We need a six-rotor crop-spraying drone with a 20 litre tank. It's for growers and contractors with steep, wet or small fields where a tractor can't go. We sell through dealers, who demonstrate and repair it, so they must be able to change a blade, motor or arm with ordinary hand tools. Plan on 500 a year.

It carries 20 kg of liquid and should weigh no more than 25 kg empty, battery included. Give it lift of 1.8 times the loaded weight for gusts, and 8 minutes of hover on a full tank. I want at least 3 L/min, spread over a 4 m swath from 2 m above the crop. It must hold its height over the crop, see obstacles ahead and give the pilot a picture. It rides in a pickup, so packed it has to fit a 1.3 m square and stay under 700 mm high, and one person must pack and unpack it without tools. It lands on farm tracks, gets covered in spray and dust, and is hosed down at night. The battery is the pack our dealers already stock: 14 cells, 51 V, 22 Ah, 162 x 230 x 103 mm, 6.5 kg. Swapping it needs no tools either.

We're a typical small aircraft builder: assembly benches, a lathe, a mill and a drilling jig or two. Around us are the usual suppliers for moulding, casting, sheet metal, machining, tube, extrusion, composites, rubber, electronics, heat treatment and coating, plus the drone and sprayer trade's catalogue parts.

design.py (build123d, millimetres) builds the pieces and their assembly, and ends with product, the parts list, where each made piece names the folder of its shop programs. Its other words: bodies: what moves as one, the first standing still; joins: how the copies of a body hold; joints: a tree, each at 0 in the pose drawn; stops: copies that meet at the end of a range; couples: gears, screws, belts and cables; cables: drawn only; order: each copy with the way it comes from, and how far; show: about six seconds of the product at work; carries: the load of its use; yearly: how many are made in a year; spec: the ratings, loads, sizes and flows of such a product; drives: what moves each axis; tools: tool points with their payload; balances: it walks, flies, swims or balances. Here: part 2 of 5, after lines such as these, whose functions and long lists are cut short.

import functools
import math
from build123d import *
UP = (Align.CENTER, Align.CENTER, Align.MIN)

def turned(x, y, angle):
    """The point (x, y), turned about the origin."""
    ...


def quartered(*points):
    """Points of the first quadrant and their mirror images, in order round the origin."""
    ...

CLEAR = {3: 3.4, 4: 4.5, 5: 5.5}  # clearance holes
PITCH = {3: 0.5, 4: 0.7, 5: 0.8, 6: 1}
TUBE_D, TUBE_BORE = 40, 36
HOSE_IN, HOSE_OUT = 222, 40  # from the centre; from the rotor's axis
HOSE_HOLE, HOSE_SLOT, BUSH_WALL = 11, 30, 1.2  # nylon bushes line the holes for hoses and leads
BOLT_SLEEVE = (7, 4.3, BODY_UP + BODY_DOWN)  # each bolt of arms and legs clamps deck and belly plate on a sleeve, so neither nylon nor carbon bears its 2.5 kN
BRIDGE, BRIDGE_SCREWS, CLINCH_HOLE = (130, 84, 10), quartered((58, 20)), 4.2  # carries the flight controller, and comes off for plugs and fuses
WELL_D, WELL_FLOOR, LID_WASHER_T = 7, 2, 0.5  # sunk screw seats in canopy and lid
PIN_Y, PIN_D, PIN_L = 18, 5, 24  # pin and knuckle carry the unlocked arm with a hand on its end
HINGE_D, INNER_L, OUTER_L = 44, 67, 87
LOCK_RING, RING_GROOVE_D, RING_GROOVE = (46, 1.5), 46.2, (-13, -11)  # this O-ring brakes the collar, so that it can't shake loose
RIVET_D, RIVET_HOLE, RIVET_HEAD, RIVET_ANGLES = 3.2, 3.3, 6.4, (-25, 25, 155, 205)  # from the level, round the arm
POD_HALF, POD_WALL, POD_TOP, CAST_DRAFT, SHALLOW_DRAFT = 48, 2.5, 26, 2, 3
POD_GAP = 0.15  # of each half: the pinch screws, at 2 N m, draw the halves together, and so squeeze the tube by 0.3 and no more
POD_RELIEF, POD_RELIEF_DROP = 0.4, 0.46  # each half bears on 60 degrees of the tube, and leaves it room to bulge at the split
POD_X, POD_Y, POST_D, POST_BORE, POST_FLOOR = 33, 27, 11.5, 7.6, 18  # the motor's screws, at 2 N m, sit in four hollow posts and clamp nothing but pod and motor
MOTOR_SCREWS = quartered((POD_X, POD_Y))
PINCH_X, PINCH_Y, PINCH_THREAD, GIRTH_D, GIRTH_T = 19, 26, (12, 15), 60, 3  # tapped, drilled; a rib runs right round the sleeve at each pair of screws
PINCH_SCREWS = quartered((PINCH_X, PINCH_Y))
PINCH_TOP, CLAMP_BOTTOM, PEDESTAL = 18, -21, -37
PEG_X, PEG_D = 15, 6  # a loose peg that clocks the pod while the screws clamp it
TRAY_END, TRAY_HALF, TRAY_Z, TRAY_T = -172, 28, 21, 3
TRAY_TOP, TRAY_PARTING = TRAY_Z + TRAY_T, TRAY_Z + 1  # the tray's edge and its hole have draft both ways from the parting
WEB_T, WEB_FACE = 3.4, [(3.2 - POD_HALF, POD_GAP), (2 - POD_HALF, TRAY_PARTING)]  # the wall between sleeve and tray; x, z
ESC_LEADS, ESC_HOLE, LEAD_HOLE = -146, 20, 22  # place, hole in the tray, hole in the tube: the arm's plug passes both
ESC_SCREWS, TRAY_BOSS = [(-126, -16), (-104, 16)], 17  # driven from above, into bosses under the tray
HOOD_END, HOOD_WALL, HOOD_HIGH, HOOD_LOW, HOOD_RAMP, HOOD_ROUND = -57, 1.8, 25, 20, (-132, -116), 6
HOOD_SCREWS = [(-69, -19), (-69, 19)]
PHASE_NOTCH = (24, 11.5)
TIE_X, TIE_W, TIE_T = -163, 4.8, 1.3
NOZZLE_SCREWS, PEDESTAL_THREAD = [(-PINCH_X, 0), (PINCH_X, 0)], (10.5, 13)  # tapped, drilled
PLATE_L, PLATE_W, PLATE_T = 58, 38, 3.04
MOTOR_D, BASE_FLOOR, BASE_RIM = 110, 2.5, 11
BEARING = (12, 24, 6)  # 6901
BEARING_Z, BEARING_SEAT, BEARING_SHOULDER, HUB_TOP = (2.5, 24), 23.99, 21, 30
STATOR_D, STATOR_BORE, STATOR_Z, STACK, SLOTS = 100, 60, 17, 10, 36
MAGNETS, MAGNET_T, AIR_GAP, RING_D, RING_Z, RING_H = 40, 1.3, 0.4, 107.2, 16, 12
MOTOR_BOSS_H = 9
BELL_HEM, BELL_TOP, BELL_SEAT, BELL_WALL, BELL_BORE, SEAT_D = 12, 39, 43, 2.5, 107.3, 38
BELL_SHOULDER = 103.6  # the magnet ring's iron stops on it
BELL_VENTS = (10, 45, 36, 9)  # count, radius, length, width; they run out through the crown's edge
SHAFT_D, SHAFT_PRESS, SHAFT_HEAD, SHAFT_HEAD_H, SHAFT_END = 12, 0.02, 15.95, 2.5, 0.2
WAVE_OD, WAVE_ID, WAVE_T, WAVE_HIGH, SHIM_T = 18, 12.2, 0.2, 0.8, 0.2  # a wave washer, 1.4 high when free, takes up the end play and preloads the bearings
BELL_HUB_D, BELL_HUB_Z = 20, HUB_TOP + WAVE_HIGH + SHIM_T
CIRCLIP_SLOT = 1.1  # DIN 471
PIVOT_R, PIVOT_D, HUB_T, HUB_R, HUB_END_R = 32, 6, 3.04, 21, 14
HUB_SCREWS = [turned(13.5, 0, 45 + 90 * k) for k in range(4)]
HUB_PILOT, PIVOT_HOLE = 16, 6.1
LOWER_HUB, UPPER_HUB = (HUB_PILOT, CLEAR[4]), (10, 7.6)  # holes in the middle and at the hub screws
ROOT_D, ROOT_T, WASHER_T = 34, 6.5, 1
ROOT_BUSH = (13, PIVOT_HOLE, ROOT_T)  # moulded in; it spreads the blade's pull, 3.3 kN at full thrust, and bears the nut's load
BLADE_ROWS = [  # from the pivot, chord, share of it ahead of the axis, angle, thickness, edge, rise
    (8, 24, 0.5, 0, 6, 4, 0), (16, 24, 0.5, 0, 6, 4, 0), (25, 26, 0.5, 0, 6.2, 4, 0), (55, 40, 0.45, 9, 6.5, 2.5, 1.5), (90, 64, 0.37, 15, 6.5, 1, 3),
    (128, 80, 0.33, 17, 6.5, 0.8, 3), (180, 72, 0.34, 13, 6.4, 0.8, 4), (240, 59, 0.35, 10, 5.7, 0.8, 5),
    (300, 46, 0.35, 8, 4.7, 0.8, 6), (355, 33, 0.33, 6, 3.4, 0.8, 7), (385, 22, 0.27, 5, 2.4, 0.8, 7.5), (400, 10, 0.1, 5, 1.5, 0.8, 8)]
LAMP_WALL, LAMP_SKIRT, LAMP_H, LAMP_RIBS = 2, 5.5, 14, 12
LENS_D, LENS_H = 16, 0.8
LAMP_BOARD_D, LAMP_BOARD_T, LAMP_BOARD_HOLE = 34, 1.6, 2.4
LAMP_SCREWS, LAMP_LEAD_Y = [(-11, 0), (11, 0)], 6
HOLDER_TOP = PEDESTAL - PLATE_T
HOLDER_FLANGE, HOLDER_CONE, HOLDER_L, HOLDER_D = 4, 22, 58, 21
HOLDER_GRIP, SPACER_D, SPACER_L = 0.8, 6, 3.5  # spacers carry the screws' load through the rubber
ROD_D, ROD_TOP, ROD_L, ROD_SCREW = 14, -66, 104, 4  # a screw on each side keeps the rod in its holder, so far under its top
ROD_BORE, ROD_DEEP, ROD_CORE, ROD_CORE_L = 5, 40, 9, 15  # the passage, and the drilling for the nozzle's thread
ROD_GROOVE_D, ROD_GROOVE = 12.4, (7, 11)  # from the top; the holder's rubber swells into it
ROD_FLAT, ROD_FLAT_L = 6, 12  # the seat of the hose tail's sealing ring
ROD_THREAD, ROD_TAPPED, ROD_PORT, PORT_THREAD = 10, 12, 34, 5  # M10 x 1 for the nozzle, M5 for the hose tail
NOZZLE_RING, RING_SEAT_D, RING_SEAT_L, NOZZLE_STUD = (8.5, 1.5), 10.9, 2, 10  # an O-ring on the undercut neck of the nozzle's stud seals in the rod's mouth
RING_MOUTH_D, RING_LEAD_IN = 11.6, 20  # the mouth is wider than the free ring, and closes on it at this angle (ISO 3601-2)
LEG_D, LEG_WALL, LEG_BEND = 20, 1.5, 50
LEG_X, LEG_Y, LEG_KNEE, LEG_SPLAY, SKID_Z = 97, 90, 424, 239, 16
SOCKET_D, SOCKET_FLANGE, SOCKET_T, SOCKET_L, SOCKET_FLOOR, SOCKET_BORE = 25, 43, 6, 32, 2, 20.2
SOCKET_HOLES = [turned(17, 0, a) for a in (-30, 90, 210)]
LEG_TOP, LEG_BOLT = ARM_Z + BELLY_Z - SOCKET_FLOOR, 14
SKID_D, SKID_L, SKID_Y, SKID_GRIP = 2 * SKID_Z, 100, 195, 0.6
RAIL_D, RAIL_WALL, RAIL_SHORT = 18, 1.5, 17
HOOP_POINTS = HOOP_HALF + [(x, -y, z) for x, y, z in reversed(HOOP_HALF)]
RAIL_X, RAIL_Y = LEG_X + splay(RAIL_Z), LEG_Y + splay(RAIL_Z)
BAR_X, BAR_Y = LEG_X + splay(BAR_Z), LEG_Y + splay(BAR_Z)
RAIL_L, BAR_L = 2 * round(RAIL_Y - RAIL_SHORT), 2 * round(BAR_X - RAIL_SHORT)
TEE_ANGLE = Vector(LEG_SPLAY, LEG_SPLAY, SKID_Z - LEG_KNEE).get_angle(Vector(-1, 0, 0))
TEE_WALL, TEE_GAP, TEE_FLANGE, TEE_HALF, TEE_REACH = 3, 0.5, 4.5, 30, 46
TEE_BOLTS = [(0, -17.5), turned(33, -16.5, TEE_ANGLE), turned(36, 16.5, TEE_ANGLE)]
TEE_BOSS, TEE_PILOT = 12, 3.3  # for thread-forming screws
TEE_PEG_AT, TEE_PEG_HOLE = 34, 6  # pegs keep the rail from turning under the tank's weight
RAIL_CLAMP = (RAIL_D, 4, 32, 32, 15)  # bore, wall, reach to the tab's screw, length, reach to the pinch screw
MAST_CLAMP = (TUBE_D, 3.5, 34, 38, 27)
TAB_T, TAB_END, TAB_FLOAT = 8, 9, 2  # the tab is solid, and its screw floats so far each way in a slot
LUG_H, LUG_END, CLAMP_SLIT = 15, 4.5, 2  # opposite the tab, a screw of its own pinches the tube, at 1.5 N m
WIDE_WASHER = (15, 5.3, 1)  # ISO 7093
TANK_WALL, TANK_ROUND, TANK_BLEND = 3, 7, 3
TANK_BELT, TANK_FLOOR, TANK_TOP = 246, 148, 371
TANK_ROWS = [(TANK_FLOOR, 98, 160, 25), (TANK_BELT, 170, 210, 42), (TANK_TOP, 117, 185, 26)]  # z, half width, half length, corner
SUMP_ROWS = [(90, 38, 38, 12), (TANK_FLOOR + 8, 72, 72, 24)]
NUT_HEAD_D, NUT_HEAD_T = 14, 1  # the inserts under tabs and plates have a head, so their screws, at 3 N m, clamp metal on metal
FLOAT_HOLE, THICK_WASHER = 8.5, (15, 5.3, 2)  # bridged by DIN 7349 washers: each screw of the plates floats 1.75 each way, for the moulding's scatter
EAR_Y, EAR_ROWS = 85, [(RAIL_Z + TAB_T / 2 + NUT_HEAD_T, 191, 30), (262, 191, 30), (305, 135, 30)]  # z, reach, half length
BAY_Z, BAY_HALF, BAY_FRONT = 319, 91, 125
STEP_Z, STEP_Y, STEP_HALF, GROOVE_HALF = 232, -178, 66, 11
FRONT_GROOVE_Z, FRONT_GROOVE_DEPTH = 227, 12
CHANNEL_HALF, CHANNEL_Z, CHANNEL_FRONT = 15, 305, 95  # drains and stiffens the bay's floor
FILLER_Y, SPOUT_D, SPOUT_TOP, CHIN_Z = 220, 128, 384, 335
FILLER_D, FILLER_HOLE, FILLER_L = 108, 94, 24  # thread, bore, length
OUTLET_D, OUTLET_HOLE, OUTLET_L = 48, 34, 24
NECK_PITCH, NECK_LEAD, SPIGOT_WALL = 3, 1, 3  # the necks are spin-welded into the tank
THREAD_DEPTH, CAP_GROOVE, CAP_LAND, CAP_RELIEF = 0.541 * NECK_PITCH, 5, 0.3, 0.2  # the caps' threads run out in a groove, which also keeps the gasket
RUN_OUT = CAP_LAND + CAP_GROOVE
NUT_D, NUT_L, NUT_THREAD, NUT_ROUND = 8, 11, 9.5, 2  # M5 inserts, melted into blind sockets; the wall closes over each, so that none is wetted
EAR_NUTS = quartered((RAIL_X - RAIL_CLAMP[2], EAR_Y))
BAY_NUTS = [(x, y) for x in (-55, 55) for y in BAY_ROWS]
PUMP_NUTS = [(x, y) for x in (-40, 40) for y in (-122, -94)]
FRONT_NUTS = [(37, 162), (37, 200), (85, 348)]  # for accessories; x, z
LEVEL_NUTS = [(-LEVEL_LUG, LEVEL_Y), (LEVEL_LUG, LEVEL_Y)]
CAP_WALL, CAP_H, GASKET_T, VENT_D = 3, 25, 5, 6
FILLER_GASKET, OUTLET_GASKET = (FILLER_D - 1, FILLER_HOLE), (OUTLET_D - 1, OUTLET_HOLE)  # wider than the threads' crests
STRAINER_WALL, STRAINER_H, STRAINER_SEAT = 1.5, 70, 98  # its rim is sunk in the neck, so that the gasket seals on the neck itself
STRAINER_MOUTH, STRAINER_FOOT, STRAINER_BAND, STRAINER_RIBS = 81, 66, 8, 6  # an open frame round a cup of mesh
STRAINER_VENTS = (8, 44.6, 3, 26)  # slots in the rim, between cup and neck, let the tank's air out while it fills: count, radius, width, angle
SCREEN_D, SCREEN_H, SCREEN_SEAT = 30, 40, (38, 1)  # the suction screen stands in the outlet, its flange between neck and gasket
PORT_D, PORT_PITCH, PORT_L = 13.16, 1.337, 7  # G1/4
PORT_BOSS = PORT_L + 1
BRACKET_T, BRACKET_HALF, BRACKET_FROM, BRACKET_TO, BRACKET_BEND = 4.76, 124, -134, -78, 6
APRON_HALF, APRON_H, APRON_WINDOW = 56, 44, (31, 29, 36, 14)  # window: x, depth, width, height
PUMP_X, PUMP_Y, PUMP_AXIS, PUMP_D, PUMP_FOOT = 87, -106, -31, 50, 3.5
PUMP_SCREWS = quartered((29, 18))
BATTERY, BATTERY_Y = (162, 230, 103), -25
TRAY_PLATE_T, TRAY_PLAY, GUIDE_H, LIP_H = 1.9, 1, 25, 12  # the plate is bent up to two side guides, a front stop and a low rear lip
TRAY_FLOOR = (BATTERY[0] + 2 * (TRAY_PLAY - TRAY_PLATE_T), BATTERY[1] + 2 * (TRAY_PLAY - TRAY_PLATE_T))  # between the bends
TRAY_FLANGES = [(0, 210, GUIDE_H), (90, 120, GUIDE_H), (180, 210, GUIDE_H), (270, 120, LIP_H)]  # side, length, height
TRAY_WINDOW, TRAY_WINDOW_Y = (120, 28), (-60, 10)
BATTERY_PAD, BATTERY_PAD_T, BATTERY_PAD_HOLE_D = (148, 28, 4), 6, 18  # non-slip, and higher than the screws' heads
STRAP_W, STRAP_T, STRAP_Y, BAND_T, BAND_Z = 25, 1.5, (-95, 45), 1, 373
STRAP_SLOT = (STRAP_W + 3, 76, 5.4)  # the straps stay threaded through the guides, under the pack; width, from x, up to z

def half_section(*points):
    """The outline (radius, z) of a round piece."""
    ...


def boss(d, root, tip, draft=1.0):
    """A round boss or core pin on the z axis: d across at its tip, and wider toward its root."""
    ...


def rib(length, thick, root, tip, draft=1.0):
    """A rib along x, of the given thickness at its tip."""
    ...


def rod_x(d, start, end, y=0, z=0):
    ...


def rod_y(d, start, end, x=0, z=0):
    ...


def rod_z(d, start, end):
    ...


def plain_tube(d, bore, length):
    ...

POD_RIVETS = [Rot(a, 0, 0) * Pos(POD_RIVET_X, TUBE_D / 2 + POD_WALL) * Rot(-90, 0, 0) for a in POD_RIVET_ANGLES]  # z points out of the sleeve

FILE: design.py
def pod_rivet_holes():
    return [seat * rod_z(RIVET_HOLE, -TUBE_D / 4, 1) for seat in POD_RIVETS]


def pod_bore(way, start, end):
    """The tube's bed, and its relief toward the split; way is 1 above the tube's axis and -1 below."""
    with BuildPart() as bore:
        add([rod_x(TUBE_D, start, end), rod_x(TUBE_D + 2 * POD_RELIEF, start, end, 0, -way * POD_RELIEF_DROP)])
    return bore.part


def pod_shell(way, tip):
    """Half of the sleeve round the tube, with drafted ends, and the two ribs round it, which reach up to tip."""
    with BuildPart() as girths:
        with GridLocations(2 * PINCH_X, 0, 2, 1):
            add(rib(GIRTH_D, GIRTH_T, way * POD_GAP, tip, CAST_DRAFT), rotation=(0, 0, 90))
        add(rod_x(GIRTH_D, -POD_HALF, POD_HALF), mode=Mode.INTERSECT)
    with BuildPart() as shell:
        add(rod_x(TUBE_D + 2 * POD_WALL, -POD_HALF - 2, POD_HALF + 2))
        add(rib(2 * POD_HALF - 2, 2 * POD_Y, way * POD_GAP, way * POD_TOP, CAST_DRAFT), mode=Mode.INTERSECT)
        add(girths.part)
    return shell.part


def make_motor_pod():
    thread, drilling = PINCH_THREAD
    with BuildPart() as pod:
        add(pod_shell(1, POD_TOP))
        with GridLocations(2 * POD_X, 0, 2, 1):
            add(rib(2 * POD_Y, 2.5, POD_GAP, POD_TOP, CAST_DRAFT), rotation=(0, 0, 90))
        with Locations(*MOTOR_SCREWS):
            add(boss(POST_D, POD_GAP, POD_TOP, 1.5))
            add([boss(POST_BORE, POD_GAP, POST_FLOOR, 1.5), boss(CLEAR[4], POD_TOP, POST_FLOOR, 1.5)], mode=Mode.SUBTRACT)
        with Locations(*PINCH_SCREWS):
            add(boss(9, POD_GAP, PINCH_TOP, CAST_DRAFT))
            add([rod_z(4, POD_GAP, POD_GAP + thread), rod_z(4 - PITCH[4], POD_GAP, POD_GAP + drilling)], mode=Mode.SUBTRACT)
        with BuildSketch(Plane.XY.offset(TRAY_PARTING)) as tray:  # carries the speed controller
            Polygon((TRAY_END, -TRAY_HALF), (2 - POD_HALF, -TRAY_HALF), (2 - POD_HALF, TRAY_HALF), (TRAY_END, TRAY_HALF), align=None)
            fillet(tray.vertices().group_by(Axis.X)[0], HOOD_ROUND)
            with Locations((ESC_LEADS, 0)):
                Circle(ESC_HOLE / 2, mode=Mode.SUBTRACT)
        extrude(amount=TRAY_TOP - TRAY_PARTING, taper=SHALLOW_DRAFT)
        extrude(tray.sketch, TRAY_PARTING - TRAY_Z, dir=(0, 0, -1), taper=SHALLOW_DRAFT)
        with Locations(*ESC_SCREWS, *HOOD_SCREWS):
            add(boss(6.5, TRAY_Z + 1, TRAY_BOSS, CAST_DRAFT))
            Hole(1.5)
        for (x, z), flare in zip(WEB_FACE, (3, 6)):
            with BuildSketch(Plane.XY.offset(z)), Locations((x - WEB_T / 2, 0)):
                Rectangle(WEB_T, TUBE_D + 2 * POD_WALL + flare)
        loft()
        with Locations((TIE_X, 0)):
            add(rib(30, 3, TRAY_Z + 1, 13, 3), rotation=(0, 0, 90))
        add(pod_bore(1, TRAY_END, POD_HALF + 2), mode=Mode.SUBTRACT)
        with Locations((PEG_X, 0)):
            add(boss(PEG_D - 0.4, TUBE_D / 2 + 1, TUBE_BORE / 2 - 0.5, 3))
    return pod.part


def pod_clamp_casting():
    with BuildPart() as clamp:
        add(pod_shell(-1, PEDESTAL))
        with Locations(*PINCH_SCREWS):
            add(boss(8.5, -POD_GAP, CLAMP_BOTTOM, CAST_DRAFT))
            add(boss(CLEAR[4], -POD_GAP, CLAMP_BOTTOM, 1.5), mode=Mode.SUBTRACT)
        add(rib(2 * NOZZLE_SCREWS[1][0], 2.5, -15, PEDESTAL, CAST_DRAFT))
        with Locations(*NOZZLE_SCREWS):
            add(rib(22, 2, -12, PEDESTAL, CAST_DRAFT), rotation=(0, 0, 90))
            add(boss(8, -15, PEDESTAL, CAST_DRAFT))
        add(pod_bore(-1, -POD_HALF - 2, POD_HALF + 2), mode=Mode.SUBTRACT)
        with Locations((HOSE_OUT, 0)):
            add(boss(HOSE_HOLE, -POD_TOP, -15, 3), mode=Mode.SUBTRACT)
    return clamp.part


def make_pod_clamp():
    with BuildPart() as clamp:
        add(pod_clamp_casting())
        with Locations(*NOZZLE_SCREWS):
            add(rod_z(4, PEDESTAL, PEDESTAL + PEDESTAL_THREAD[0]), mode=Mode.SUBTRACT)
            add(rod_z(4 - PITCH[4], PEDESTAL, PEDESTAL + PEDESTAL_THREAD[1]), mode=Mode.SUBTRACT)
        add(pod_rivet_holes(), mode=Mode.SUBTRACT)
    return clamp.part


def nozzle_plate_sketch():
    with BuildSketch() as plate:
        RectangleRounded(PLATE_L, PLATE_W, 10)
        with Locations(*NOZZLE_SCREWS):
            Circle(CLEAR[4] / 2, mode=Mode.SUBTRACT)
    return plate.sketch


def make_nozzle_plate():
    with BuildPart() as plate:
        extrude(nozzle_plate_sketch(), PLATE_T)
    return plate.part


def hood_form(inset=0.0):
    """The controller's hood, standing on z = 0."""
    with BuildPart() as form:
        with BuildSketch(), Locations(((TRAY_END + HOOD_END) / 2, 0)):
            RectangleRounded(HOOD_END - TRAY_END - 2 * inset, 2 * (TRAY_HALF - inset), HOOD_ROUND + 2 - inset)
        extrude(amount=HOOD_HIGH + 1, taper=2)
        with BuildSketch(Plane.XZ) as side:
            high, low = HOOD_HIGH - inset, HOOD_LOW - inset
            Polygon((TRAY_END - 1, -1), (HOOD_END + 1, -1), (HOOD_END + 1, low), (HOOD_RAMP[1], low), (HOOD_RAMP[0], high), (TRAY_END - 1, high), align=None)
            fillet([v for v in side.vertices() if TRAY_END < v.X < HOOD_END], 20)
        extrude(amount=TRAY_HALF + 1, both=True, mode=Mode.INTERSECT)
        crown = [f for f in form.faces() if f.normal_at().Z > 0.5]
        rim = [e for f in crown for e in f.edges() if abs(e.center().Y) > 1 or not TRAY_END + 2 + inset < e.center().X < HOOD_END - 2 - inset]
        fillet(rim, HOOD_ROUND - inset)
    return form.part


def phase_notch(z, reach=10):
    """The way of the phase leads, from x = 0 on, open toward z = 0."""
    width, high = PHASE_NOTCH
    with BuildPart() as notch:
        with BuildSketch(Plane.YZ):
            Polygon((-width / 2 - 0.6, 0), (width / 2 + 0.6, 0), (width / 2, math.copysign(high, z)), (-width / 2, math.copysign(high, z)), align=None)
        extrude(amount=reach)
    return notch.part


def make_controller_hood():
    with BuildPart() as seats:  # sunk, for screws that are driven from above
        with Locations(*HOOD_SCREWS):
            add(boss(WELL_D + 2 * HOOD_WALL - 1, HOOD_LOW, 0))
        add(hood_form(HOOD_WALL / 2), mode=Mode.INTERSECT)
    with BuildPart() as hood:
        add(hood_form())
        add(hood_form(HOOD_WALL), mode=Mode.SUBTRACT)
        add(seats.part)
        with Locations(*HOOD_SCREWS):
            add(boss(WELL_D - 0.5, HOOD_LOW, WELL_FLOOR), mode=Mode.SUBTRACT)
            Hole(CLEAR[3] / 2)
        with Locations((HOOD_END - 5, 0)):
            add(phase_notch(1), mode=Mode.SUBTRACT)
    return hood.part


# ======== Motor

BASE_BORE = [(BEARING_SEAT / 2 + 0.4, HUB_TOP), (BEARING_SEAT / 2, HUB_TOP - 0.4), (BEARING_SEAT / 2, BEARING_Z[1]), (BEARING_SHOULDER / 2, BEARING_Z[1]),
             (BEARING_SHOULDER / 2, BEARING_Z[0] + BEARING[2]), (BEARING_SEAT / 2, BEARING_Z[0] + BEARING[2]), (BEARING_SEAT / 2, 0)]
STATOR_SEAT = [(STATOR_BORE / 2 - 0.55, STATOR_Z + STACK), (STATOR_BORE / 2 - 0.05, STATOR_Z + STACK - 0.5), (STATOR_BORE / 2 - 0.05, STATOR_Z), (STATOR_BORE / 2 + 1.2, STATOR_Z)]


def make_motor_base():
    r, seat = MOTOR_D / 2, STATOR_BORE / 2
    with BuildPart() as base:
        with BuildSketch(Plane.XZ) as section:
            Polygon(*BASE_BORE, (r, 0), (r - 0.4, BASE_RIM), (r - 2.4, BASE_RIM), (r - 2.9, BASE_FLOOR), (seat + 1.7, BASE_FLOOR), *reversed(STATOR_SEAT),
                    (seat - 2, STATOR_Z + STACK), (seat - 3, BASE_FLOOR), (15.5, BASE_FLOOR), (14.5, HUB_TOP), align=None)
            fillet([v for v in section.sketch_local.vertices() if abs(v.Y - BASE_FLOOR) < 0.01], 0.8)
        revolve(axis=Axis.Z)
        with PolarLocations(21.5, 6):  # ribs between the bearings' hub and the stator's seat
            add(rib(14, 1.8, 1, STATOR_Z, CAST_DRAFT))
        with Locations(*MOTOR_SCREWS):
            add(boss(8, 1, MOTOR_BOSS_H, CAST_DRAFT))
            Hole(2)
        with BuildSketch():  # cooling air enters here
            with Locations(*(Rot(0, 0, a) * Pos(42, 0) for a in (-15, 15, 75, 105, 255, 285))):
                SlotOverall(14, 9, mode=Mode.ADD)
        extrude(amount=BASE_FLOOR, mode=Mode.SUBTRACT)
        with Locations((-r - 2, 0, BASE_FLOOR + PHASE_NOTCH[1])):
            add(phase_notch(-1), mode=Mode.SUBTRACT)
    return base.part


BELL_RING_SEAT = [(BELL_BORE / 2 + 0.4, BELL_HEM), (BELL_BORE / 2, BELL_HEM + 0.4), (BELL_BORE / 2, RING_Z + RING_H), (BELL_SHOULDER / 2, RING_Z + RING_H)]


def make_motor_bell():
    """With its magnets and shaft it is balanced to G6.3, by putty inside the crown"""
    r, under, bore = MOTOR_D / 2, BELL_TOP - BELL_WALL, (SHAFT_D - SHAFT_PRESS) / 2
    count, at, length, width = BELL_VENTS
    with BuildPart() as bell:
        revolve(half_section(*BELL_RING_SEAT, (BELL_SHOULDER / 2 - 0.4, under - 1), (BELL_SHOULDER / 2 - 1.4, under), (BELL_HUB_D / 2 + 0.8, under), (BELL_HUB_D / 2, BELL_HUB_Z),
                             (bore, BELL_HUB_Z), (bore, BELL_SEAT), (SEAT_D / 2, BELL_SEAT), (SEAT_D / 2 + 2, BELL_TOP), (r - 2.5, BELL_TOP), (r - 1, BELL_TOP - 1.5),
                             (r - 0.8, RING_Z + RING_H + 3), (r - 0.2, RING_Z + RING_H + 2), (r + 0.2, BELL_HEM)), Axis.Z)
        with BuildSketch(Plane.XY.offset(BELL_TOP)), PolarLocations(at, count):
            SlotOverall(length, width)
        extrude(amount=BELL_WALL, dir=(0, 0, -1), taper=SHALLOW_DRAFT, mode=Mode.SUBTRACT)
        with Locations(*HUB_SCREWS):
            Hole(2)
    return bell.part


CIRCLIP_Z = BEARING_Z[0] - CIRCLIP_SLOT


def make_motor_shaft():
    r, head, top = SHAFT_D / 2, SHAFT_HEAD / 2, BELL_SEAT + SHAFT_HEAD_H
    with BuildPart() as shaft:
        revolve(half_section((0, SHAFT_END), (r - 0.3, SHAFT_END), (r, SHAFT_END + 0.3), (r, CIRCLIP_Z), (EXTERNAL_CIRCLIP_GROOVE / 2, CIRCLIP_Z), (EXTERNAL_CIRCLIP_GROOVE / 2, BEARING_Z[0]),
                             (r, BEARING_Z[0]), (r, BELL_SEAT - 1.1), (r - 0.25, BELL_SEAT - 1.1), (r - 0.25, BELL_SEAT), (head, BELL_SEAT), (head, top - 0.5), (head - 0.5, top), (0, top)), Axis.Z)
    return shaft.part


# ======== Propeller


def hub_sketch(centre, screws, pivot=PIVOT_HOLE):
    slope = math.degrees(math.acos((HUB_R - HUB_END_R) / PIVOT_R))
    x, y = turned(HUB_END_R, 0, slope)
    with BuildSketch() as plate:
        Polygon(*quartered((PIVOT_R + x, y), turned(HUB_R, 0, slope)), align=None)
        Circle(HUB_R)
        with GridLocations(2 * PIVOT_R, 0, 2, 1):
            Circle(HUB_END_R)
            Circle(pivot / 2, mode=Mode.SUBTRACT)
        Circle(centre / 2, mode=Mode.SUBTRACT)
        with Locations(*HUB_SCREWS):
            Circle(screws / 2, mode=Mode.SUBTRACT)
    return plate.sketch


def make_lower_hub_plate():
    with BuildPart() as plate:
        extrude(hub_sketch(*LOWER_HUB), HUB_T)
    return plate.part


def make_upper_hub_plate():
    with BuildPart() as plate:
        extrude(hub_sketch(*UPPER_HUB), HUB_T)
    return plate.part


def blade_point(row, along, hand, side=0):
    """A point (y, z) of a blade section: along runs from 0 at the leading edge to 1, side is 1 above and -1 below."""
    _, chord, ahead, angle, thick, edge, rise = row
    slim = min(1, angle / 5)  # 0 on the neck, 1 on the aerofoil
    tail = 0.5 + slim  # the neck is an ellipse; the aerofoil is thickest at a quarter of its chord, which brings its mass forward
    crest = 0.5 / (0.5 + tail)
    swell = edge + (thick - edge) * math.sqrt(along / crest) * ((1 - along) / (1 - crest)) ** tail
    camber = 0.1 * slim * chord * along * (1 - along)
    y, z = turned((ahead - along) * chord, 0, angle)
    return (hand * y, rise + z + camber + side * swell / 2)


def blade(hand):
    """hand is 1 for a rotor that turns anticlockwise, seen from above. Blades are weighed, and paired within 0.1 g."""
    steps = (0, 0.05, 0.15, 0.3, 0.5, 0.75, 1)
    with BuildPart() as wing:
        for row in BLADE_ROWS:
            with BuildSketch(Plane.YZ.offset(row[0])):
                with BuildLine():
                    upper = Spline(*(blade_point(row, u, hand, 1) for u in steps))
                    lower = Spline(*(blade_point(row, u, hand, -1) for u in reversed(steps)))
                    Line(upper @ 1, lower @ 0)
                    Line(lower @ 1, upper @ 0)
                make_face()
        loft()
        bore, r = -ROOT_BUSH[0] / 2, -ROOT_D / 2
        revolve(half_section((bore, -ROOT_T / 2), (r, -ROOT_T / 2), (r - 0.3, 0), (r, ROOT_T / 2), (bore, ROOT_T / 2)), Axis.Z)
        with Locations((-ROOT_D / 2 - 0.05, 0)):  # a flat for the gate
            Box(2, ROOT_D, ROOT_T, align=(Align.MAX, Align.CENTER, Align.CENTER), mode=Mode.SUBTRACT)
    return wing.part


def make_anticlockwise_blade():
    return blade(1)


def make_clockwise_blade():
    return blade(-1)


# ======== Lamp, drop rod


def make_lamp_cap():
    r, under = TUBE_D / 2 + 0.1, LAMP_H - LAMP_WALL
    with BuildSketch(Plane.XZ) as outside:
        Polygon((0, -LAMP_SKIRT), (r + LAMP_WALL + 0.2, -LAMP_SKIRT), (r + LAMP_WALL - 0.2, 1), (r, LAMP_H), (0, LAMP_H), align=None)
        fillet(outside.vertices().group_by(Axis.Y)[-1].sort_by(Axis.X)[-1], 5)
    with BuildSketch(Plane.XZ) as inside:
        Polygon((0, -LAMP_SKIRT), (r + 0.1, -LAMP_SKIRT), (r, 0), (r - 1.2, 0), (r - LAMP_WALL + 0.3, under), (0, under), align=None)
        fillet(inside.vertices().group_by(Axis.Y)[-1].sort_by(Axis.X)[-1], 5 - LAMP_WALL)
    with BuildPart() as cap:
        revolve(outside.sketch, Axis.Z)
        with PolarLocations(r + 0.7, LAMP_RIBS):  # ribs that spread the light
            add(boss(2.6, -LAMP_SKIRT, LAMP_H - 4, 2))
        add(boss(LENS_D, LAMP_H - LENS_H, LAMP_H + LENS_H, 45))
        revolve(inside.sketch, Axis.Z, mode=Mode.SUBTRACT)
        with Locations(*LAMP_SCREWS):
            add(boss(4.6, LAMP_H - 1, LAMP_BOARD_T))
            add(rod_z(1.8, 0, 7.5), mode=Mode.SUBTRACT)
    return cap.part


def make_lamp_board():
    with BuildPart() as board:
        Cylinder(LAMP_BOARD_D / 2, LAMP_BOARD_T, align=UP)
        with Locations(*LAMP_SCREWS):
            Hole(LAMP_BOARD_HOLE / 2)
    return board.part


def make_rod_holder():
    """Rubber, so that the rod gives way in a crop; z = 0 on the nozzle plate."""
    grip, r, floor = (ROD_D - HOLDER_GRIP) / 2, HOLDER_D / 2, ROD_TOP - HOLDER_TOP
    with BuildPart() as holder:
        with BuildSketch():
            SlotOverall(PLATE_L - 6, 32)
            with Locations(*NOZZLE_SCREWS):
                Circle(SPACER_D / 2, mode=Mode.SUBTRACT)
        extrude(amount=-HOLDER_FLANGE)
        revolve(half_section((0, 0), (14, 0), (14, -HOLDER_FLANGE - 3), (r + 0.5, -HOLDER_CONE), (r - 0.5, -HOLDER_L), (grip, -HOLDER_L), (grip, floor), (0, floor)), Axis.Z)
        add(boss(12, 0, 4 - HOLDER_CONE, 10), mode=Mode.SUBTRACT)
        add(rod_y(CLEAR[3], -HOLDER_D, HOLDER_D, 0, floor - ROD_SCREW), mode=Mode.SUBTRACT)
    return holder.part


RING_SEAT = [(RING_MOUTH_D / 2, 0), (RING_SEAT_D / 2, (RING_MOUTH_D - RING_SEAT_D) / 2 / math.tan(math.radians(RING_LEAD_IN))), (RING_SEAT_D / 2, RING_SEAT_L)]


def make_drop_rod():
    """z = 0 at the nozzle's end."""
    r, bore, core, groove, point = ROD_D / 2, ROD_BORE / 2, ROD_CORE / 2, ROD_GROOVE_D / 2, math.tan(math.radians(20))
    high, low = (ROD_L - z for z in ROD_GROOVE)
    with BuildPart() as rod:
        revolve(half_section((r, 0), (r, low), (groove, low), (groove, high), (r, high), (r, ROD_L - 1), (r - 1, ROD_L), (0, ROD_L),
                             (0, ROD_DEEP + bore * point), (bore, ROD_DEEP), (bore, ROD_CORE_L + (core - bore) * point), (core, ROD_CORE_L), (core, ROD_TAPPED),
                             (ROD_THREAD / 2, ROD_TAPPED), (ROD_THREAD / 2, RING_SEAT_L), *reversed(RING_SEAT)), Axis.Z)
        with Locations((ROD_FLAT, 0, ROD_PORT)):
            Box(ROD_D, ROD_D, ROD_FLAT_L, align=(Align.MIN, Align.CENTER, Align.CENTER), mode=Mode.SUBTRACT)
        add([rod_x(PORT_THREAD, 0, r, 0, ROD_PORT), rod_y(3, -ROD_D, ROD_D, 0, ROD_L - ROD_SCREW)], mode=Mode.SUBTRACT)
    return rod.part


# ======== Landing gear

SOCKET_OUTSIDE = [(SOCKET_D / 2 - 0.5, -SOCKET_L), (SOCKET_D / 2, 0.5 - SOCKET_L), (SOCKET_D / 2, -SOCKET_T - 1), (SOCKET_D / 2 + 1, -SOCKET_T),
                  (SOCKET_FLANGE / 2 - 0.5, -SOCKET_T), (SOCKET_FLANGE / 2, 0.5 - SOCKET_T), (SOCKET_FLANGE / 2, 0)]
SOCKET_INSIDE = [(SOCKET_BORE / 2 + 0.5, -SOCKET_L), (SOCKET_BORE / 2, 0.5 - SOCKET_L), (SOCKET_BORE / 2, -SOCKET_FLOOR), (8, -SOCKET_FLOOR), (8, 0)]


def make_leg_socket():
    with BuildPart() as socket:
        revolve(half_section(*SOCKET_OUTSIDE, *reversed(SOCKET_INSIDE)), Axis.Z)
        with Locations(*SOCKET_HOLES):
            Hole(2)
        add(rod_x(CLEAR[4], -SOCKET_D, SOCKET_D, 0, -SOCKET_FLOOR - LEG_BOLT), mode=Mode.SUBTRACT)
    return socket.part


def make_leg_hoop():
    """Two legs and the skid between them, from one tube."""
    with BuildPart() as hoop:
        with BuildLine() as path:
            for k in range(1, len(HOOP_POINTS) - 1):
                before, corner, after = (Vector(p) for p in HOOP_POINTS[k - 1:k + 2])
                come, go = (corner - before).normalized(), (after - corner).normalized()
                lead = LEG_BEND * math.tan(math.radians(come.get_angle(go) / 2))
                Line(bend @ 1 if k > 1 else before, corner - come * lead)
                bend = TangentArc(corner - come * lead, corner + go * lead, tangent=come)
            Line(bend @ 1, HOOP_POINTS[-1])
        with BuildSketch(Plane(HOOP_POINTS[0])):
            Circle(LEG_D / 2)
            Circle(LEG_D / 2 - LEG_WALL, mode=Mode.SUBTRACT)
        sweep(path=path.wire())
        for y in (-LEG_Y, LEG_Y):
            add(rod_x(CLEAR[4], LEG_X - LEG_D, LEG_X + LEG_D, y, LEG_TOP - LEG_BOLT), mode=Mode.SUBTRACT)
    return hoop.part

def make_skid_sleeve():
    return plain_tube(SKID_D, LEG_D - SKID_GRIP, SKID_L)


def peg_holes(length, leg):
    """Along a rail that lies between two legs, each so far from its middle."""
    return [length / 2 + side * (leg - TEE_PEG_AT) for side in (-1, 1)]


def pegged_tube(length, leg):
    with BuildPart() as tube:
        add(plain_tube(RAIL_D, RAIL_D - 2 * RAIL_WALL, length))
        add([rod_x(TEE_PEG_HOLE, -RAIL_D, RAIL_D, 0, z) for z in peg_holes(length, leg)], mode=Mode.SUBTRACT)
    return tube.part


def make_side_rail():
    return pegged_tube(RAIL_L, RAIL_Y)


def make_cross_bar():
    return pegged_tube(BAR_L, BAR_X)


def tee_channels(grow=0.0, reach=2.0):
    """The leg along x, and the rail that meets it."""
    with BuildPart() as tubes:
        add(rod_x(LEG_D + 2 * grow, -TEE_HALF - 10 - reach, TEE_HALF + reach))
        add(rod_x(RAIL_D + 2 * grow, 0, TEE_REACH + reach), rotation=(0, 0, TEE_ANGLE))
    return tubes.part


def tee_half():
    back, side = -LEG_D / 2 - TEE_WALL - 1, RAIL_D / 2 + TEE_WALL + 10
    corners = [(-TEE_HALF - 10, back), (-14, back), (-7, back - 9), (7, back - 9), (14, back), (TEE_HALF, back), (TEE_HALF, -back),
               turned(TEE_REACH, -side, TEE_ANGLE), turned(TEE_REACH, side, TEE_ANGLE), (-TEE_HALF - 10, -back)]
    with BuildPart() as tee:
        add(tee_channels(TEE_WALL))
        with Locations((0, 0, TEE_GAP)):
            Box(3 * TEE_REACH, 3 * TEE_REACH, TEE_FLANGE, align=UP)
        with BuildSketch(Plane.XY.offset(TEE_GAP)) as plan:
            Polygon(*corners, align=None)
            fillet(plan.vertices(), 2)
        extrude(amount=LEG_D, taper=1.5, mode=Mode.INTERSECT)
        add(tee_channels(), mode=Mode.SUBTRACT)
        with Locations(turned(TEE_PEG_AT, 0, TEE_ANGLE)):
            add(boss(TEE_PEG_HOLE - 0.3, RAIL_D / 2 + 1, RAIL_D / 2 - RAIL_WALL - 1))
    return tee.part


def make_right_tee_half():
    with BuildPart() as tee:
        add(tee_half())
        with Locations(*TEE_BOLTS):
            Hole(CLEAR[4] / 2)
    return tee.part


def make_left_tee_half():
    with BuildPart() as tee:
        add(mirror(tee_half(), Plane.XY, mode=Mode.PRIVATE))
        with Locations(*TEE_BOLTS):
            add(boss(8.5, -TEE_GAP - 1, -TEE_BOSS))
            add(boss(TEE_PILOT, -TEE_GAP, -TEE_BOSS, 0.5), mode=Mode.SUBTRACT)
    return tee.part


def clamp_section(bore, wall, reach, pinch):
    """The extruded section of a tube clamp: a ring with a tab along +x and a lug along -x."""
    r = bore / 2 + wall
    with BuildSketch() as section:
        Circle(r)
        RectangleRounded(reach + TAB_END, TAB_T, 1.5, align=(Align.MIN, Align.CENTER))
        RectangleRounded(pinch + LUG_END, LUG_H, 1, align=(Align.MAX, Align.CENTER))
        fillet([v for v in section.vertices() if 0 < v.X < r], 2)
        fillet([v for v in section.vertices() if -r < v.X < 0], 1)
        Circle(bore / 2, mode=Mode.SUBTRACT)
    return section.sketch


def tube_clamp(bore, wall, reach, length, pinch):
    """The screw through the lug draws the slit shut; the lug's far half is tapped."""
    with BuildPart() as clamp:
        extrude(clamp_section(bore, wall, reach, pinch), length / 2, both=True)
        Box(2 * pinch, CLAMP_SLIT, length, align=(Align.MAX, Align.CENTER, Align.CENTER), mode=Mode.SUBTRACT)
        add([rod_y(CLEAR[4], 0, LUG_H, -pinch), rod_y(4, -LUG_H, 0, -pinch)], mode=Mode.SUBTRACT)
        with BuildSketch(Plane.XZ), Locations((reach, 0)):
            SlotCenterToCenter(2 * TAB_FLOAT, CLEAR[5])
        extrude(amount=TAB_T, both=True, mode=Mode.SUBTRACT)
    return clamp.part


def make_rail_clamp():
    return tube_clamp(*RAIL_CLAMP)


def make_mast_clamp():
    return tube_clamp(*MAST_CLAMP)


# ======== Tank


def facets(rows, inset, radius):
    """A solid through eight-sided rows (z, half width, half length, corner) with rounded edges, less inset all round."""
    with BuildPart() as block:
        for z, x, y, corner in rows:
            with BuildSketch(Plane.XY.offset(z)):
                Polygon(*quartered((x, y - corner), (x - corner, y)), align=None)
        loft(ruled=True)
        if inset:
            offset(amount=-inset, kind=Kind.INTERSECTION)
        fillet(block.edges(), radius - inset)
    return block.part


def prism(plane, corners, half, inset, radius):
    """A prism of the given half length on each side of the plane, with rounded edges, less inset all round."""
    with BuildPart() as block:
        with BuildSketch(plane):
            Polygon(*corners, align=None)
            if inset:
                offset(amount=-inset, kind=Kind.INTERSECTION)
        extrude(amount=half - inset, both=True)
        fillet(block.edges(), radius - inset)
    return block.part


CHIN = Plane((0, FILLER_Y + SPOUT_D / 2, CHIN_Z), z_dir=(0, TANK_BELT - CHIN_Z, FILLER_Y + SPOUT_D / 2 - TANK_ROWS[1][2] + 8))  # the spout's underside


def blended(body, tools, radius, mode=Mode.ADD):
    """The body with the tools added or cut away, and rounded where they meet."""
    with BuildPart() as result:
        add(body)
        add(tools, mode=mode)
        fillet(result.edges(Select.NEW), radius)
    return result.part


def tank_spout(inset):
    """Carries the filler ahead of the body"""
    with BuildPart() as spout:
        with BuildSketch(Plane.XY.offset(TANK_BELT - 20)) as plan:
            with Locations((0, FILLER_Y)):
                Circle(SPOUT_D / 2 - inset)
                Rectangle(SPOUT_D - 2 * inset, FILLER_Y - BAY_FRONT - 20 - inset, align=(Align.CENTER, Align.MAX))
            fillet(plan.vertices().group_by(Axis.Y)[0], 2 * TANK_ROUND - inset)
        extrude(amount=SPOUT_TOP - inset - TANK_BELT + 20)
        split(bisect_by=CHIN.offset(inset))
        fillet(spout.faces().sort_by(Axis.Z)[-1].edges(), TANK_ROUND - inset)
        fillet(min(spout.faces(), key=lambda f: f.normal_at().dot(CHIN.z_dir)).edges(), TANK_ROUND - inset)
    return spout.part


def face_y(z):
    """Where the tank's front lies at height z; it leans back from the belt, upward and downward."""
    (end, _, back, _), belt = TANK_ROWS[0 if z < TANK_BELT else 2], TANK_ROWS[1][2]
    return belt + (back - belt) * (z - TANK_BELT) / (end - TANK_BELT)


@functools.cache
def tank_form(inset=0.0):
    """The tank's outside; with an inset of one wall, the room for the liquid."""
    far = TANK_ROWS[1][2] + 40
    (low, reach, half), (knee, _, _), (high, root, _) = EAR_ROWS
    bay = [(-BAY_HALF, BAY_Z), (BAY_HALF, BAY_Z), (BAY_HALF + 8, TANK_TOP + 30), (-BAY_HALF - 8, TANK_TOP + 30)]
    step = [(-far, TANK_FLOOR - 20), (STEP_Y, TANK_FLOOR - 20), (STEP_Y, STEP_Z), (-far, STEP_Z + 24)]
    groove = [(-far, TANK_FLOOR - 20), (STEP_Y + 36, TANK_FLOOR - 20), (STEP_Y + 12, STEP_Z - 6), (-far, STEP_Z - 6)]
    lean, top = Vector(TANK_ROWS[1][2] - TANK_ROWS[0][2], TANK_BELT - TANK_FLOOR), FRONT_GROOVE_Z
    front = [(far, TANK_FLOOR - 20), *((face_y(z) - FRONT_GROOVE_DEPTH * lean.length / lean.Y, z) for z in (TANK_FLOOR - 20, top - 2)), (far, top + 2)]
    channel = [(-CHANNEL_HALF + 1, CHANNEL_Z), (CHANNEL_HALF - 1, CHANNEL_Z), (CHANNEL_HALF + 2, BAY_Z + 20), (-CHANNEL_HALF - 2, BAY_Z + 20)]
    ears = [prism(Plane.XZ.offset(-y), [(x * 120, low), (x * reach, low), (x * reach, knee), (x * root, high), (x * 120, high)], half, inset, TANK_ROUND) for x, y in quartered((1, EAR_Y))]
    hollows = [prism(Plane.XZ.offset((far - BAY_FRONT) / 2), bay, (far + BAY_FRONT) / 2, -inset, TANK_ROUND), prism(Plane.YZ, step, STEP_HALF, -inset, TANK_ROUND)]
    tank = facets(TANK_ROWS, inset, 2 * TANK_ROUND)
    grooves = [*(prism(Plane.YZ, corners, GROOVE_HALF, -inset, TANK_ROUND) for corners in (groove, front)),
               prism(Plane.XZ.offset((far - CHANNEL_FRONT) / 2), channel, (far + CHANNEL_FRONT) / 2, -inset, TANK_ROUND)]
    for tools in (hollows, grooves):
        tank = blended(tank, tools, 2 * TANK_BLEND - inset, Mode.SUBTRACT)
    return blended(tank, [tank_spout(inset), facets(SUMP_ROWS, inset, TANK_ROUND), *ears], TANK_BLEND + inset)


HEADED_SEATS = [*(Pos(x, y, z) * Rot(180, 0, 0) for nuts, z in ((EAR_NUTS, EAR_ROWS[0][0]), (PUMP_NUTS, TANK_FLOOR)) for x, y in nuts), *(Pos(x, y, BAY_Z) for x, y in BAY_NUTS)]
FLUSH_SEATS = [*(Pos(x, y, TANK_FLOOR) * Rot(180, 0, 0) for x, y in LEVEL_NUTS),
               *(Location(Plane((side * x, face_y(z), z), z_dir=(0, 1, face_y(z) - face_y(z + 1)))) for x, z in FRONT_NUTS for side in (-1, 1))]
NUT_SEATS = FLUSH_SEATS + HEADED_SEATS  # z points out of the tank
TANK_MOUTHS = [(0, FILLER_Y, SPOUT_TOP, -1, FILLER_HOLE + 2 * SPIGOT_WALL), (0, 0, SUMP_ROWS[0][0], 1, OUTLET_HOLE + 2 * SPIGOT_WALL)]  # x, y, z, way in, diameter


def nut_form(top):
    with BuildPart() as form:
        add(rod_z(NUT_D, -NUT_L, top))
        fillet(form.edges().group_by(Axis.Z)[0], NUT_ROUND)
    return form.part


def nut_boss():
    """The wall, where it closes over an insert."""
    r, end, flare = NUT_D / 2 + TANK_WALL, -NUT_L - TANK_WALL, 0.6
    with BuildPart() as cover:
        revolve(half_section((0, end), (r, end), (r, -TANK_WALL - flare), (r + flare + 1, 1 - TANK_WALL), (0, 1 - TANK_WALL)), Axis.Z)
        fillet(cover.edges().group_by(Axis.Z)[0], NUT_ROUND + TANK_WALL)
    return cover.part


def tank_moulding():
    with BuildPart() as tank:
        add(tank_form())
        add(tank_form(TANK_WALL), mode=Mode.SUBTRACT)
        with Locations(*NUT_SEATS):
            add(nut_boss())
            add(nut_form(1), mode=Mode.SUBTRACT)
    return tank.part


def make_tank():
    with BuildPart() as tank:
        add(tank_moulding())
        add([Pos(x, y, z) * rod_z(d, -2 * TANK_WALL, 2 * TANK_WALL) for x, y, z, _, d in TANK_MOUTHS], mode=Mode.SUBTRACT)
    return tank.part


def neck_outside(thread, bore, length):
    """From the mouth to the spigot; z = 0 on the tank's wall."""
    r, spigot = thread / 2, bore / 2 + SPIGOT_WALL - 0.05
    return [(r - 1.8, length), (r, length - NECK_LEAD), (r, 0), (spigot, 0), (spigot, -TANK_WALL)]


def tank_neck(thread, bore, length):
    with BuildPart() as neck:
        revolve(half_section(*neck_outside(thread, bore, length), (bore / 2, -TANK_WALL), (bore / 2, length)), Axis.Z)
    return neck.part


def make_filler_neck():
    with BuildPart() as neck:
        add(tank_neck(FILLER_D, FILLER_HOLE, FILLER_L))
        add(rod_z(STRAINER_SEAT, FILLER_L - STRAINER_WALL, FILLER_L), mode=Mode.SUBTRACT)
    return neck.part


def make_outlet_neck():
    with BuildPart() as neck:
        add(tank_neck(OUTLET_D, OUTLET_HOLE, OUTLET_L))
        add(rod_z(SCREEN_SEAT[0], OUTLET_L - SCREEN_SEAT[1], OUTLET_L), mode=Mode.SUBTRACT)
    return neck.part


def screw_cap(thread, ribs):
    """A ribbed cap; z = 0 under its crown, the skirt hangs down."""
    r, core, hem = thread / 2, thread / 2 - THREAD_DEPTH - 0.15, CAP_WALL - CAP_H
    with BuildPart() as cap:
        revolve(half_section((0, 0), (core, 0), (core, -CAP_LAND), (r + CAP_RELIEF, -CAP_LAND), (r + CAP_RELIEF, -RUN_OUT), (r, -RUN_OUT), (r, hem), (r + CAP_WALL, hem),
                             (r + CAP_WALL - 0.3, CAP_WALL - 1.5), (r + CAP_WALL - 1.8, CAP_WALL), (0, CAP_WALL)), Axis.Z)
        with PolarLocations(r + CAP_WALL + 0.3, ribs):
            add(rib(3, 2, hem, 0))
    return cap.part


def make_filler_cap():
    with BuildPart() as cap:
        add(screw_cap(FILLER_D, 20))
        add(boss(VENT_D, CAP_WALL, 0), mode=Mode.SUBTRACT)
    return cap.part


def make_outlet_cap():
    with BuildPart() as cap:
        add(screw_cap(OUTLET_D, 12))
        add(boss(PORT_D + 6, 1, PORT_BOSS))
        Hole(PORT_D / 2)
    return cap.part


def make_filler_gasket():
    return plain_tube(*FILLER_GASKET, GASKET_T)


def make_outlet_gasket():
    return plain_tube(*OUTLET_GASKET, GASKET_T)


def strainer_form(grow=0.0):
    """The room inside the strainer's frame, grown all round."""
    floor = -STRAINER_H - grow
    with BuildPart() as form:
        revolve(half_section((0, floor), (STRAINER_FOOT / 2 + grow, floor), (STRAINER_MOUTH / 2 + grow, STRAINER_WALL), (0, STRAINER_WALL)), Axis.Z)
    return form.part


def make_strainer():
    """Hangs in the filler by its rim, which lies on z = 0."""
    count, r, width, angle = STRAINER_VENTS
    bottom = -STRAINER_H - STRAINER_WALL
    with BuildPart() as frame:
        add([rod_z(STRAINER_SEAT, -STRAINER_BAND, STRAINER_WALL), boss(14, -STRAINER_H + 1, bottom)])
        with PolarLocations(0, STRAINER_RIBS // 2, angular_range=180):
            add(rib(STRAINER_SEAT, 4, 0, bottom))
        with Locations((0, 0, bottom)):
            add(plain_tube(STRAINER_FOOT - 1, STRAINER_FOOT - 7, STRAINER_WALL))
        add(strainer_form(STRAINER_WALL), mode=Mode.INTERSECT)
        with BuildSketch():
            Circle(STRAINER_SEAT / 2 - 0.3)
            with PolarLocations(0, count):
                SlotArc(Edge.make_circle(r, start_angle=0, end_angle=angle), width, mode=Mode.SUBTRACT)
        extrude(amount=STRAINER_WALL)
        add(strainer_form(), mode=Mode.SUBTRACT)
    return frame.part


def bracket_plate():
    with BuildSketch() as plate:
        with Locations((0, (BRACKET_FROM + BRACKET_TO) / 2)):
            RectangleRounded(2 * BRACKET_HALF, BRACKET_TO - BRACKET_FROM, 6)
        with Locations(*PUMP_NUTS):
            Circle(FLOAT_HOLE / 2, mode=Mode.SUBTRACT)
    return plate.sketch


BRACKET_TAPS = [(side * PUMP_X + x, PUMP_Y + y) for side in (-1, 1) for x, y in PUMP_SCREWS]
APRON_Y = BRACKET_FROM - BRACKET_T  # the bend starts here


def make_pump_bracket():
    x, depth, width, height = APRON_WINDOW
    r, t = BRACKET_BEND, BRACKET_T
    with BuildPart() as bracket:
        extrude(bracket_plate(), t)
        with BuildSketch(Plane.YZ) as apron:
            Polygon((BRACKET_FROM, 0), (BRACKET_FROM, t), (APRON_Y - r - t, t), (APRON_Y - r - t, t - APRON_H), (APRON_Y - r, t - APRON_H), (APRON_Y - r, 0), align=None)
            fillet([v for v in apron.vertices() if v.X < APRON_Y and abs(v.Y - t) < 0.01], r + t)
            fillet([v for v in apron.vertices() if v.X < APRON_Y and abs(v.Y) < 0.01], r)
        extrude(amount=APRON_HALF, both=True)
        with BuildSketch(Plane.XZ.offset(-APRON_Y)), Locations((-x, t - depth), (x, t - depth)):
            SlotOverall(width, height)
        extrude(amount=r + t, mode=Mode.SUBTRACT)
        with Locations(*BRACKET_TAPS):
            Hole(2)
    return bracket.part


def battery_plate_floor():
    """The flat between the bends, about the pack's middle."""
    with BuildSketch() as floor:
        Rectangle(*TRAY_FLOOR)
        chamfer(floor.vertices(), 5)
        with Locations((0, -BATTERY_Y)):
            with Locations(*BAY_NUTS):
                Circle(FLOAT_HOLE / 2, mode=Mode.SUBTRACT)
            with Locations(*((0, y) for y in TRAY_WINDOW_Y)):
                SlotOverall(*TRAY_WINDOW, mode=Mode.SUBTRACT)
    return floor.sketch


def flange_root(side):
    return TRAY_FLOOR[side // 90 % 2] / 2


def tray_flange(length, height):
    """Bent up from x = 0, round one thickness."""
    t = TRAY_PLATE_T
    with BuildPart() as flange:
        with BuildSketch(Plane.XZ), Locations((0, 2 * t)):
            Circle(2 * t)
            Circle(t, mode=Mode.SUBTRACT)
            Rectangle(2 * t, 2 * t, align=(Align.MIN, Align.MAX), mode=Mode.INTERSECT)
            with Locations((t, 0)):
                Rectangle(t, height - 2 * t, align=(Align.MIN, Align.MIN))
        extrude(amount=length / 2, both=True)
        fillet(flange.edges().filter_by(Axis.X).group_by(Axis.Z)[-1], 4)
    return flange.part


def make_battery_plate():
    width, start, high = STRAP_SLOT
    with BuildPart() as plate:
        extrude(battery_plate_floor(), TRAY_PLATE_T)
        add([Rot(0, 0, side) * Pos(flange_root(side), 0) * tray_flange(length, height) for side, length, height in TRAY_FLANGES])
        with Locations(*((side * (start + 10), y - BATTERY_Y) for side in (-1, 1) for y in STRAP_Y)):
            Box(20, width, high, align=UP, mode=Mode.SUBTRACT)
    return plate.part


def make_battery_pad():
    with BuildPart() as pad:
        with BuildSketch():
            RectangleRounded(*BATTERY_PAD)
            with GridLocations(2 * BAY_NUTS[-1][0], 0, 2, 1):
                Circle(BATTERY_PAD_HOLE_D / 2, mode=Mode.SUBTRACT)
        extrude(amount=BATTERY_PAD_T)
    return pad.part


# ======== Bought: fasteners and bearings

CAP_HEADS = {3: (5.5, 3, 2.5), 4: (7, 4, 3), 5: (8.5, 5, 4)}  # ISO 4762: diameter, height, key
BUTTON_HEADS = {3: (5.7, 1.65, 2), 4: (7.6, 2.2, 2.5), 5: (9.5, 2.75, 3), 6: (10.5, 3.3, 4)}  # ISO 7380
PAN_HEADS = {2.2: (4.2, 1.8), 2.9: (5.5, 2.4), 4.2: (8, 3.5)}
LOCK_NUTS = {4: (7, 3.2, 5), 6: (10, 5.2, 7)}  # ISO 10511: across flats, hexagon, height
WASHER_M4 = (9, 4.3, 0.8)  # ISO 7089


def socket_screw(d, length, head, crown):
    across, high, key = head
    with BuildPart() as screw:
        revolve(half_section((0, -length), (0.38 * d, -length), (d / 2, 0.12 * d - length), (d / 2, 0), (across / 2, 0), *((a * across / 2, h * high) for a, h in crown), (0, high)), Axis.Z)
        with BuildSketch(Plane.XY.offset(high)):
            RegularPolygon(key / 2, 6, major_radius=False)
        extrude(amount=-0.55 * high, mode=Mode.SUBTRACT)
    return screw.part


@functools.cache
def make_cap_screw(d, length):
    return socket_screw(d, length, CAP_HEADS[d], ((1, 0.9), (0.9, 1)))


@functools.cache
def make_button_screw(d, length):
    return socket_screw(d, length, BUTTON_HEADS[d], ((1, 0.2), (0.8, 0.7), (0.5, 1)))


@functools.cache
def make_tapping_screw(d, length):
    across, high = PAN_HEADS[d]
    with BuildPart() as screw:
        revolve(half_section((0, -length), (0.1 * d, -length), (d / 2, 0.8 * d - length), (d / 2, 0), (across / 2, 0), (across / 2, 0.55 * high), (0.33 * across, high), (0, high)), Axis.Z)
        with BuildSketch(Plane.XY.offset(high)):
            Rectangle(0.5 * across, 0.6)
            Rectangle(0.6, 0.5 * across)
        extrude(amount=-0.5 * high, mode=Mode.SUBTRACT)
    return screw.part


@functools.cache
def make_lock_nut(d):
    flats, hexagon_h, high = LOCK_NUTS[d]
    with BuildPart() as nut:
        with BuildSketch():
            RegularPolygon(flats / 2, 6, major_radius=False)
        extrude(amount=hexagon_h)
        with Locations((0, 0, hexagon_h)):
            Cone(0.47 * flats, 0.4 * flats, high - hexagon_h, align=UP)
        Hole(d / 2)
    return nut.part


def make_washer():
    return plain_tube(*WASHER_M4)


def make_wide_washer():
    return plain_tube(*WIDE_WASHER)


def make_thick_washer():
    return plain_tube(*THICK_WASHER)


def make_lid_washer():
    return plain_tube(6, 3.2, LID_WASHER_T)


def make_holder_spacer():
    return plain_tube(SPACER_D, WASHER_M4[1], SPACER_L)


def make_blade_washer():
    return plain_tube(2 * HUB_END_R - 1, PIVOT_D + 0.2, WASHER_T)


def make_insert():
    with BuildPart() as insert:
        add(rod_z(4, -4, 0))
        Hole(1.5)
    return insert.part


def make_clinch_nut():
    with BuildPart() as nut:
        add([rod_z(6.3, 0, 1.5), rod_z(CLINCH_HOLE, -0.9, 0)])
        Hole(1.5)
    return nut.part


def set_rivet(sleeve):
    """A closed-end blind rivet as set, through a sleeve of that diameter and the tube; its head stands on z = 0."""
    r, head, back = RIVET_D / 2, RIVET_HEAD / 2, (TUBE_BORE - sleeve) / 2 - 0.2
    with BuildPart() as rivet:
        revolve(half_section((0, 0.4), (0.9, 0.4), (0.9, 1.2), (0.7 * head, 1), (head, 0.5), (head, 0), (r, 0), (r, back), (1.45 * r, back - 0.6), (1.45 * r, back - 1.6), (r, back - 3.2),
                             (0, back - 3.2)), Axis.Z)
    return rivet.part


def make_rivet():
    return set_rivet(HINGE_D)


def make_pod_rivet():
    return set_rivet(TUBE_D + 2 * POD_WALL)


def make_tank_nut():
    """Its face lies on z = 0, the closed end points down; knurl and barbs are left off"""
    with BuildPart() as nut:
        add(nut_form(0))
        add(rod_z(5, -NUT_THREAD, 0), mode=Mode.SUBTRACT)
    return nut.part


def make_headed_nut():
    """Its head lies on z = 0"""
    with BuildPart() as nut:
        add([nut_form(0), rod_z(NUT_HEAD_D, 0, NUT_HEAD_T)])
        add(rod_z(5, -NUT_THREAD, NUT_HEAD_T), mode=Mode.SUBTRACT)
    return nut.part


def make_blade_bush():
    return plain_tube(*ROOT_BUSH)


def make_bolt_sleeve():
    with BuildPart() as sleeve:
        add(plain_tube(*BOLT_SLEEVE))
        chamfer(sleeve.edges().filter_by(GeomType.CIRCLE).group_by(SortBy.RADIUS)[-1], 0.2)
    return sleeve.part


def o_ring(bore, cord):
    with BuildPart() as ring:
        Torus((bore + cord) / 2, cord / 2)
    return ring.part


def make_lock_ring():
    return o_ring(RING_GROOVE_D, LOCK_RING[1])


def make_nozzle_ring():
    return o_ring(*NOZZLE_RING)


def make_wave_washer():
    def crests(d):
        wave = (WAVE_HIGH - WAVE_T) / 2
        return Edge.make_spline([(*turned(d / 2, 0, a), wave + wave * math.cos(math.radians(3 * a))) for a in range(0, 360, 10)], periodic=True)

    with BuildPart() as washer:
        extrude(Face.make_surface_from_curves(crests(WAVE_ID), crests(WAVE_OD)), WAVE_T, dir=(0, 0, 1))
    return washer.part


def make_shim():
    return plain_tube(WAVE_OD, WAVE_ID, SHIM_T)


def make_hinge_pin():
    with BuildPart() as pin:
        Cylinder(PIN_D / 2, PIN_L, align=UP)
        chamfer(pin.edges().filter_by(GeomType.CIRCLE), 0.4)
    return pin.part


def make_bearing_inner_ring():
    return plain_tube(15.8, BEARING[0], BEARING[2])


def make_bearing_outer_ring():
    r, w = BEARING[1] / 2, BEARING[2]
    with BuildPart() as ring:
        revolve(half_section((8, 0.3), (10.2, 0.3), (10.2, 0), (r - 0.3, 0), (r, 0.3), (r, w - 0.3), (r - 0.3, w), (10.2, w), (10.2, w - 0.3), (8, w - 0.3)), Axis.Z)
    return ring.part


EXTERNAL_CIRCLIP_T = 1  # ring thickness
EXTERNAL_CIRCLIP_LUG = 3.3  # height of the lugs, across the ring
EXTERNAL_CIRCLIP_B = 1.8  # ring's width opposite the gap
EXTERNAL_CIRCLIP_HOLE = 1.7  # plier holes
EXTERNAL_CIRCLIP_WIDE = 3.4  # width of a lug, along the ring
EXTERNAL_CIRCLIP_GROOVE = 11.5  # groove diameter
EXTERNAL_CIRCLIP_GAP = 3.3  # gap between the lugs, fitted


def make_external_circlip_ring():
    inner = EXTERNAL_CIRCLIP_GROOVE / 2  # it sits on the groove's floor
    across = EXTERNAL_CIRCLIP_GAP / 2 + EXTERNAL_CIRCLIP_WIDE / 2  # from the middle to a plier hole
    with BuildPart() as ring:
        with BuildSketch() as flat:
            with Locations((0, 0.2 * EXTERNAL_CIRCLIP_B)):
                Circle(inner + 0.8 * EXTERNAL_CIRCLIP_B)  # off centre: the ring thins towards its lugs
            with Locations((-across, -0.6 * inner), (across, -0.6 * inner)):
                Rectangle(EXTERNAL_CIRCLIP_WIDE, inner + EXTERNAL_CIRCLIP_LUG, align=(Align.CENTER, Align.MAX))
            Circle(inner + EXTERNAL_CIRCLIP_LUG, mode=Mode.INTERSECT)
            Circle(inner, mode=Mode.SUBTRACT)
            Rectangle(EXTERNAL_CIRCLIP_GAP, inner + 2 * EXTERNAL_CIRCLIP_LUG, align=(Align.CENTER, Align.MAX), mode=Mode.SUBTRACT)
            fillet(flat.vertices(), 0.15 * EXTERNAL_CIRCLIP_B)
            down = math.sqrt((inner + EXTERNAL_CIRCLIP_LUG - EXTERNAL_CIRCLIP_HOLE) ** 2 - across**2)
            with Locations((-across, -down), (across, -down)):
                Circle(EXTERNAL_CIRCLIP_HOLE / 2, mode=Mode.SUBTRACT)  # for the pliers
        extrude(amount=EXTERNAL_CIRCLIP_T)
    return ring.part


POWER_HOLE = 12  # hole in the panel
POWER_T = 3  # panel thickness
POWER_BORE = 8  # bore, for the cable
POWER_OD = 16  # flange diameter
POWER_F = 2  # flange thickness, each side
POWER_H = 7  # height over all
POWER_SKIN = 0  # skin that closes the bore at the outer face, 0 if open


def make_power_grommet():
    with BuildPart() as grommet:
        with Locations((0, 0, POWER_F / 2), (0, 0, -POWER_T - POWER_F / 2)):
            Cylinder(POWER_OD / 2, POWER_F)
        fillet(grommet.edges(), 0.4 * POWER_F)
        with Locations((0, 0, -POWER_T / 2)):
            Cylinder(POWER_HOLE / 2, POWER_T)  # the groove that the panel sits in
        with Locations((0, 0, POWER_F - POWER_SKIN)):
            Cylinder(POWER_BORE / 2, POWER_H - POWER_SKIN, align=(Align.CENTER, Align.CENTER, Align.MAX), mode=Mode.SUBTRACT)
        rims = grommet.edges().filter_by(GeomType.CIRCLE).filter_by(lambda e: abs(e.radius - POWER_BORE / 2) < 0.01).sort_by(Axis.Z)
        fillet(rims[:1] if POWER_SKIN else rims, 0.2 * POWER_F)
    return grommet.part


LEAD_CLIP_D = 8  # diameter of the cable or bundle that it holds
LEAD_CLIP_W = 10  # width of the band
LEAD_CLIP_T = 1.2  # thickness of the band
LEAD_CLIP_BEND = 1  # inner radius of the upper leg's bend
LEAD_CLIP_HOLE = 4.4  # screw hole
LEAD_CLIP_HX = 12.0  # from the cable's axis to the screw
LEAD_CLIP_END = 17.0  # from the cable's axis to the legs' end
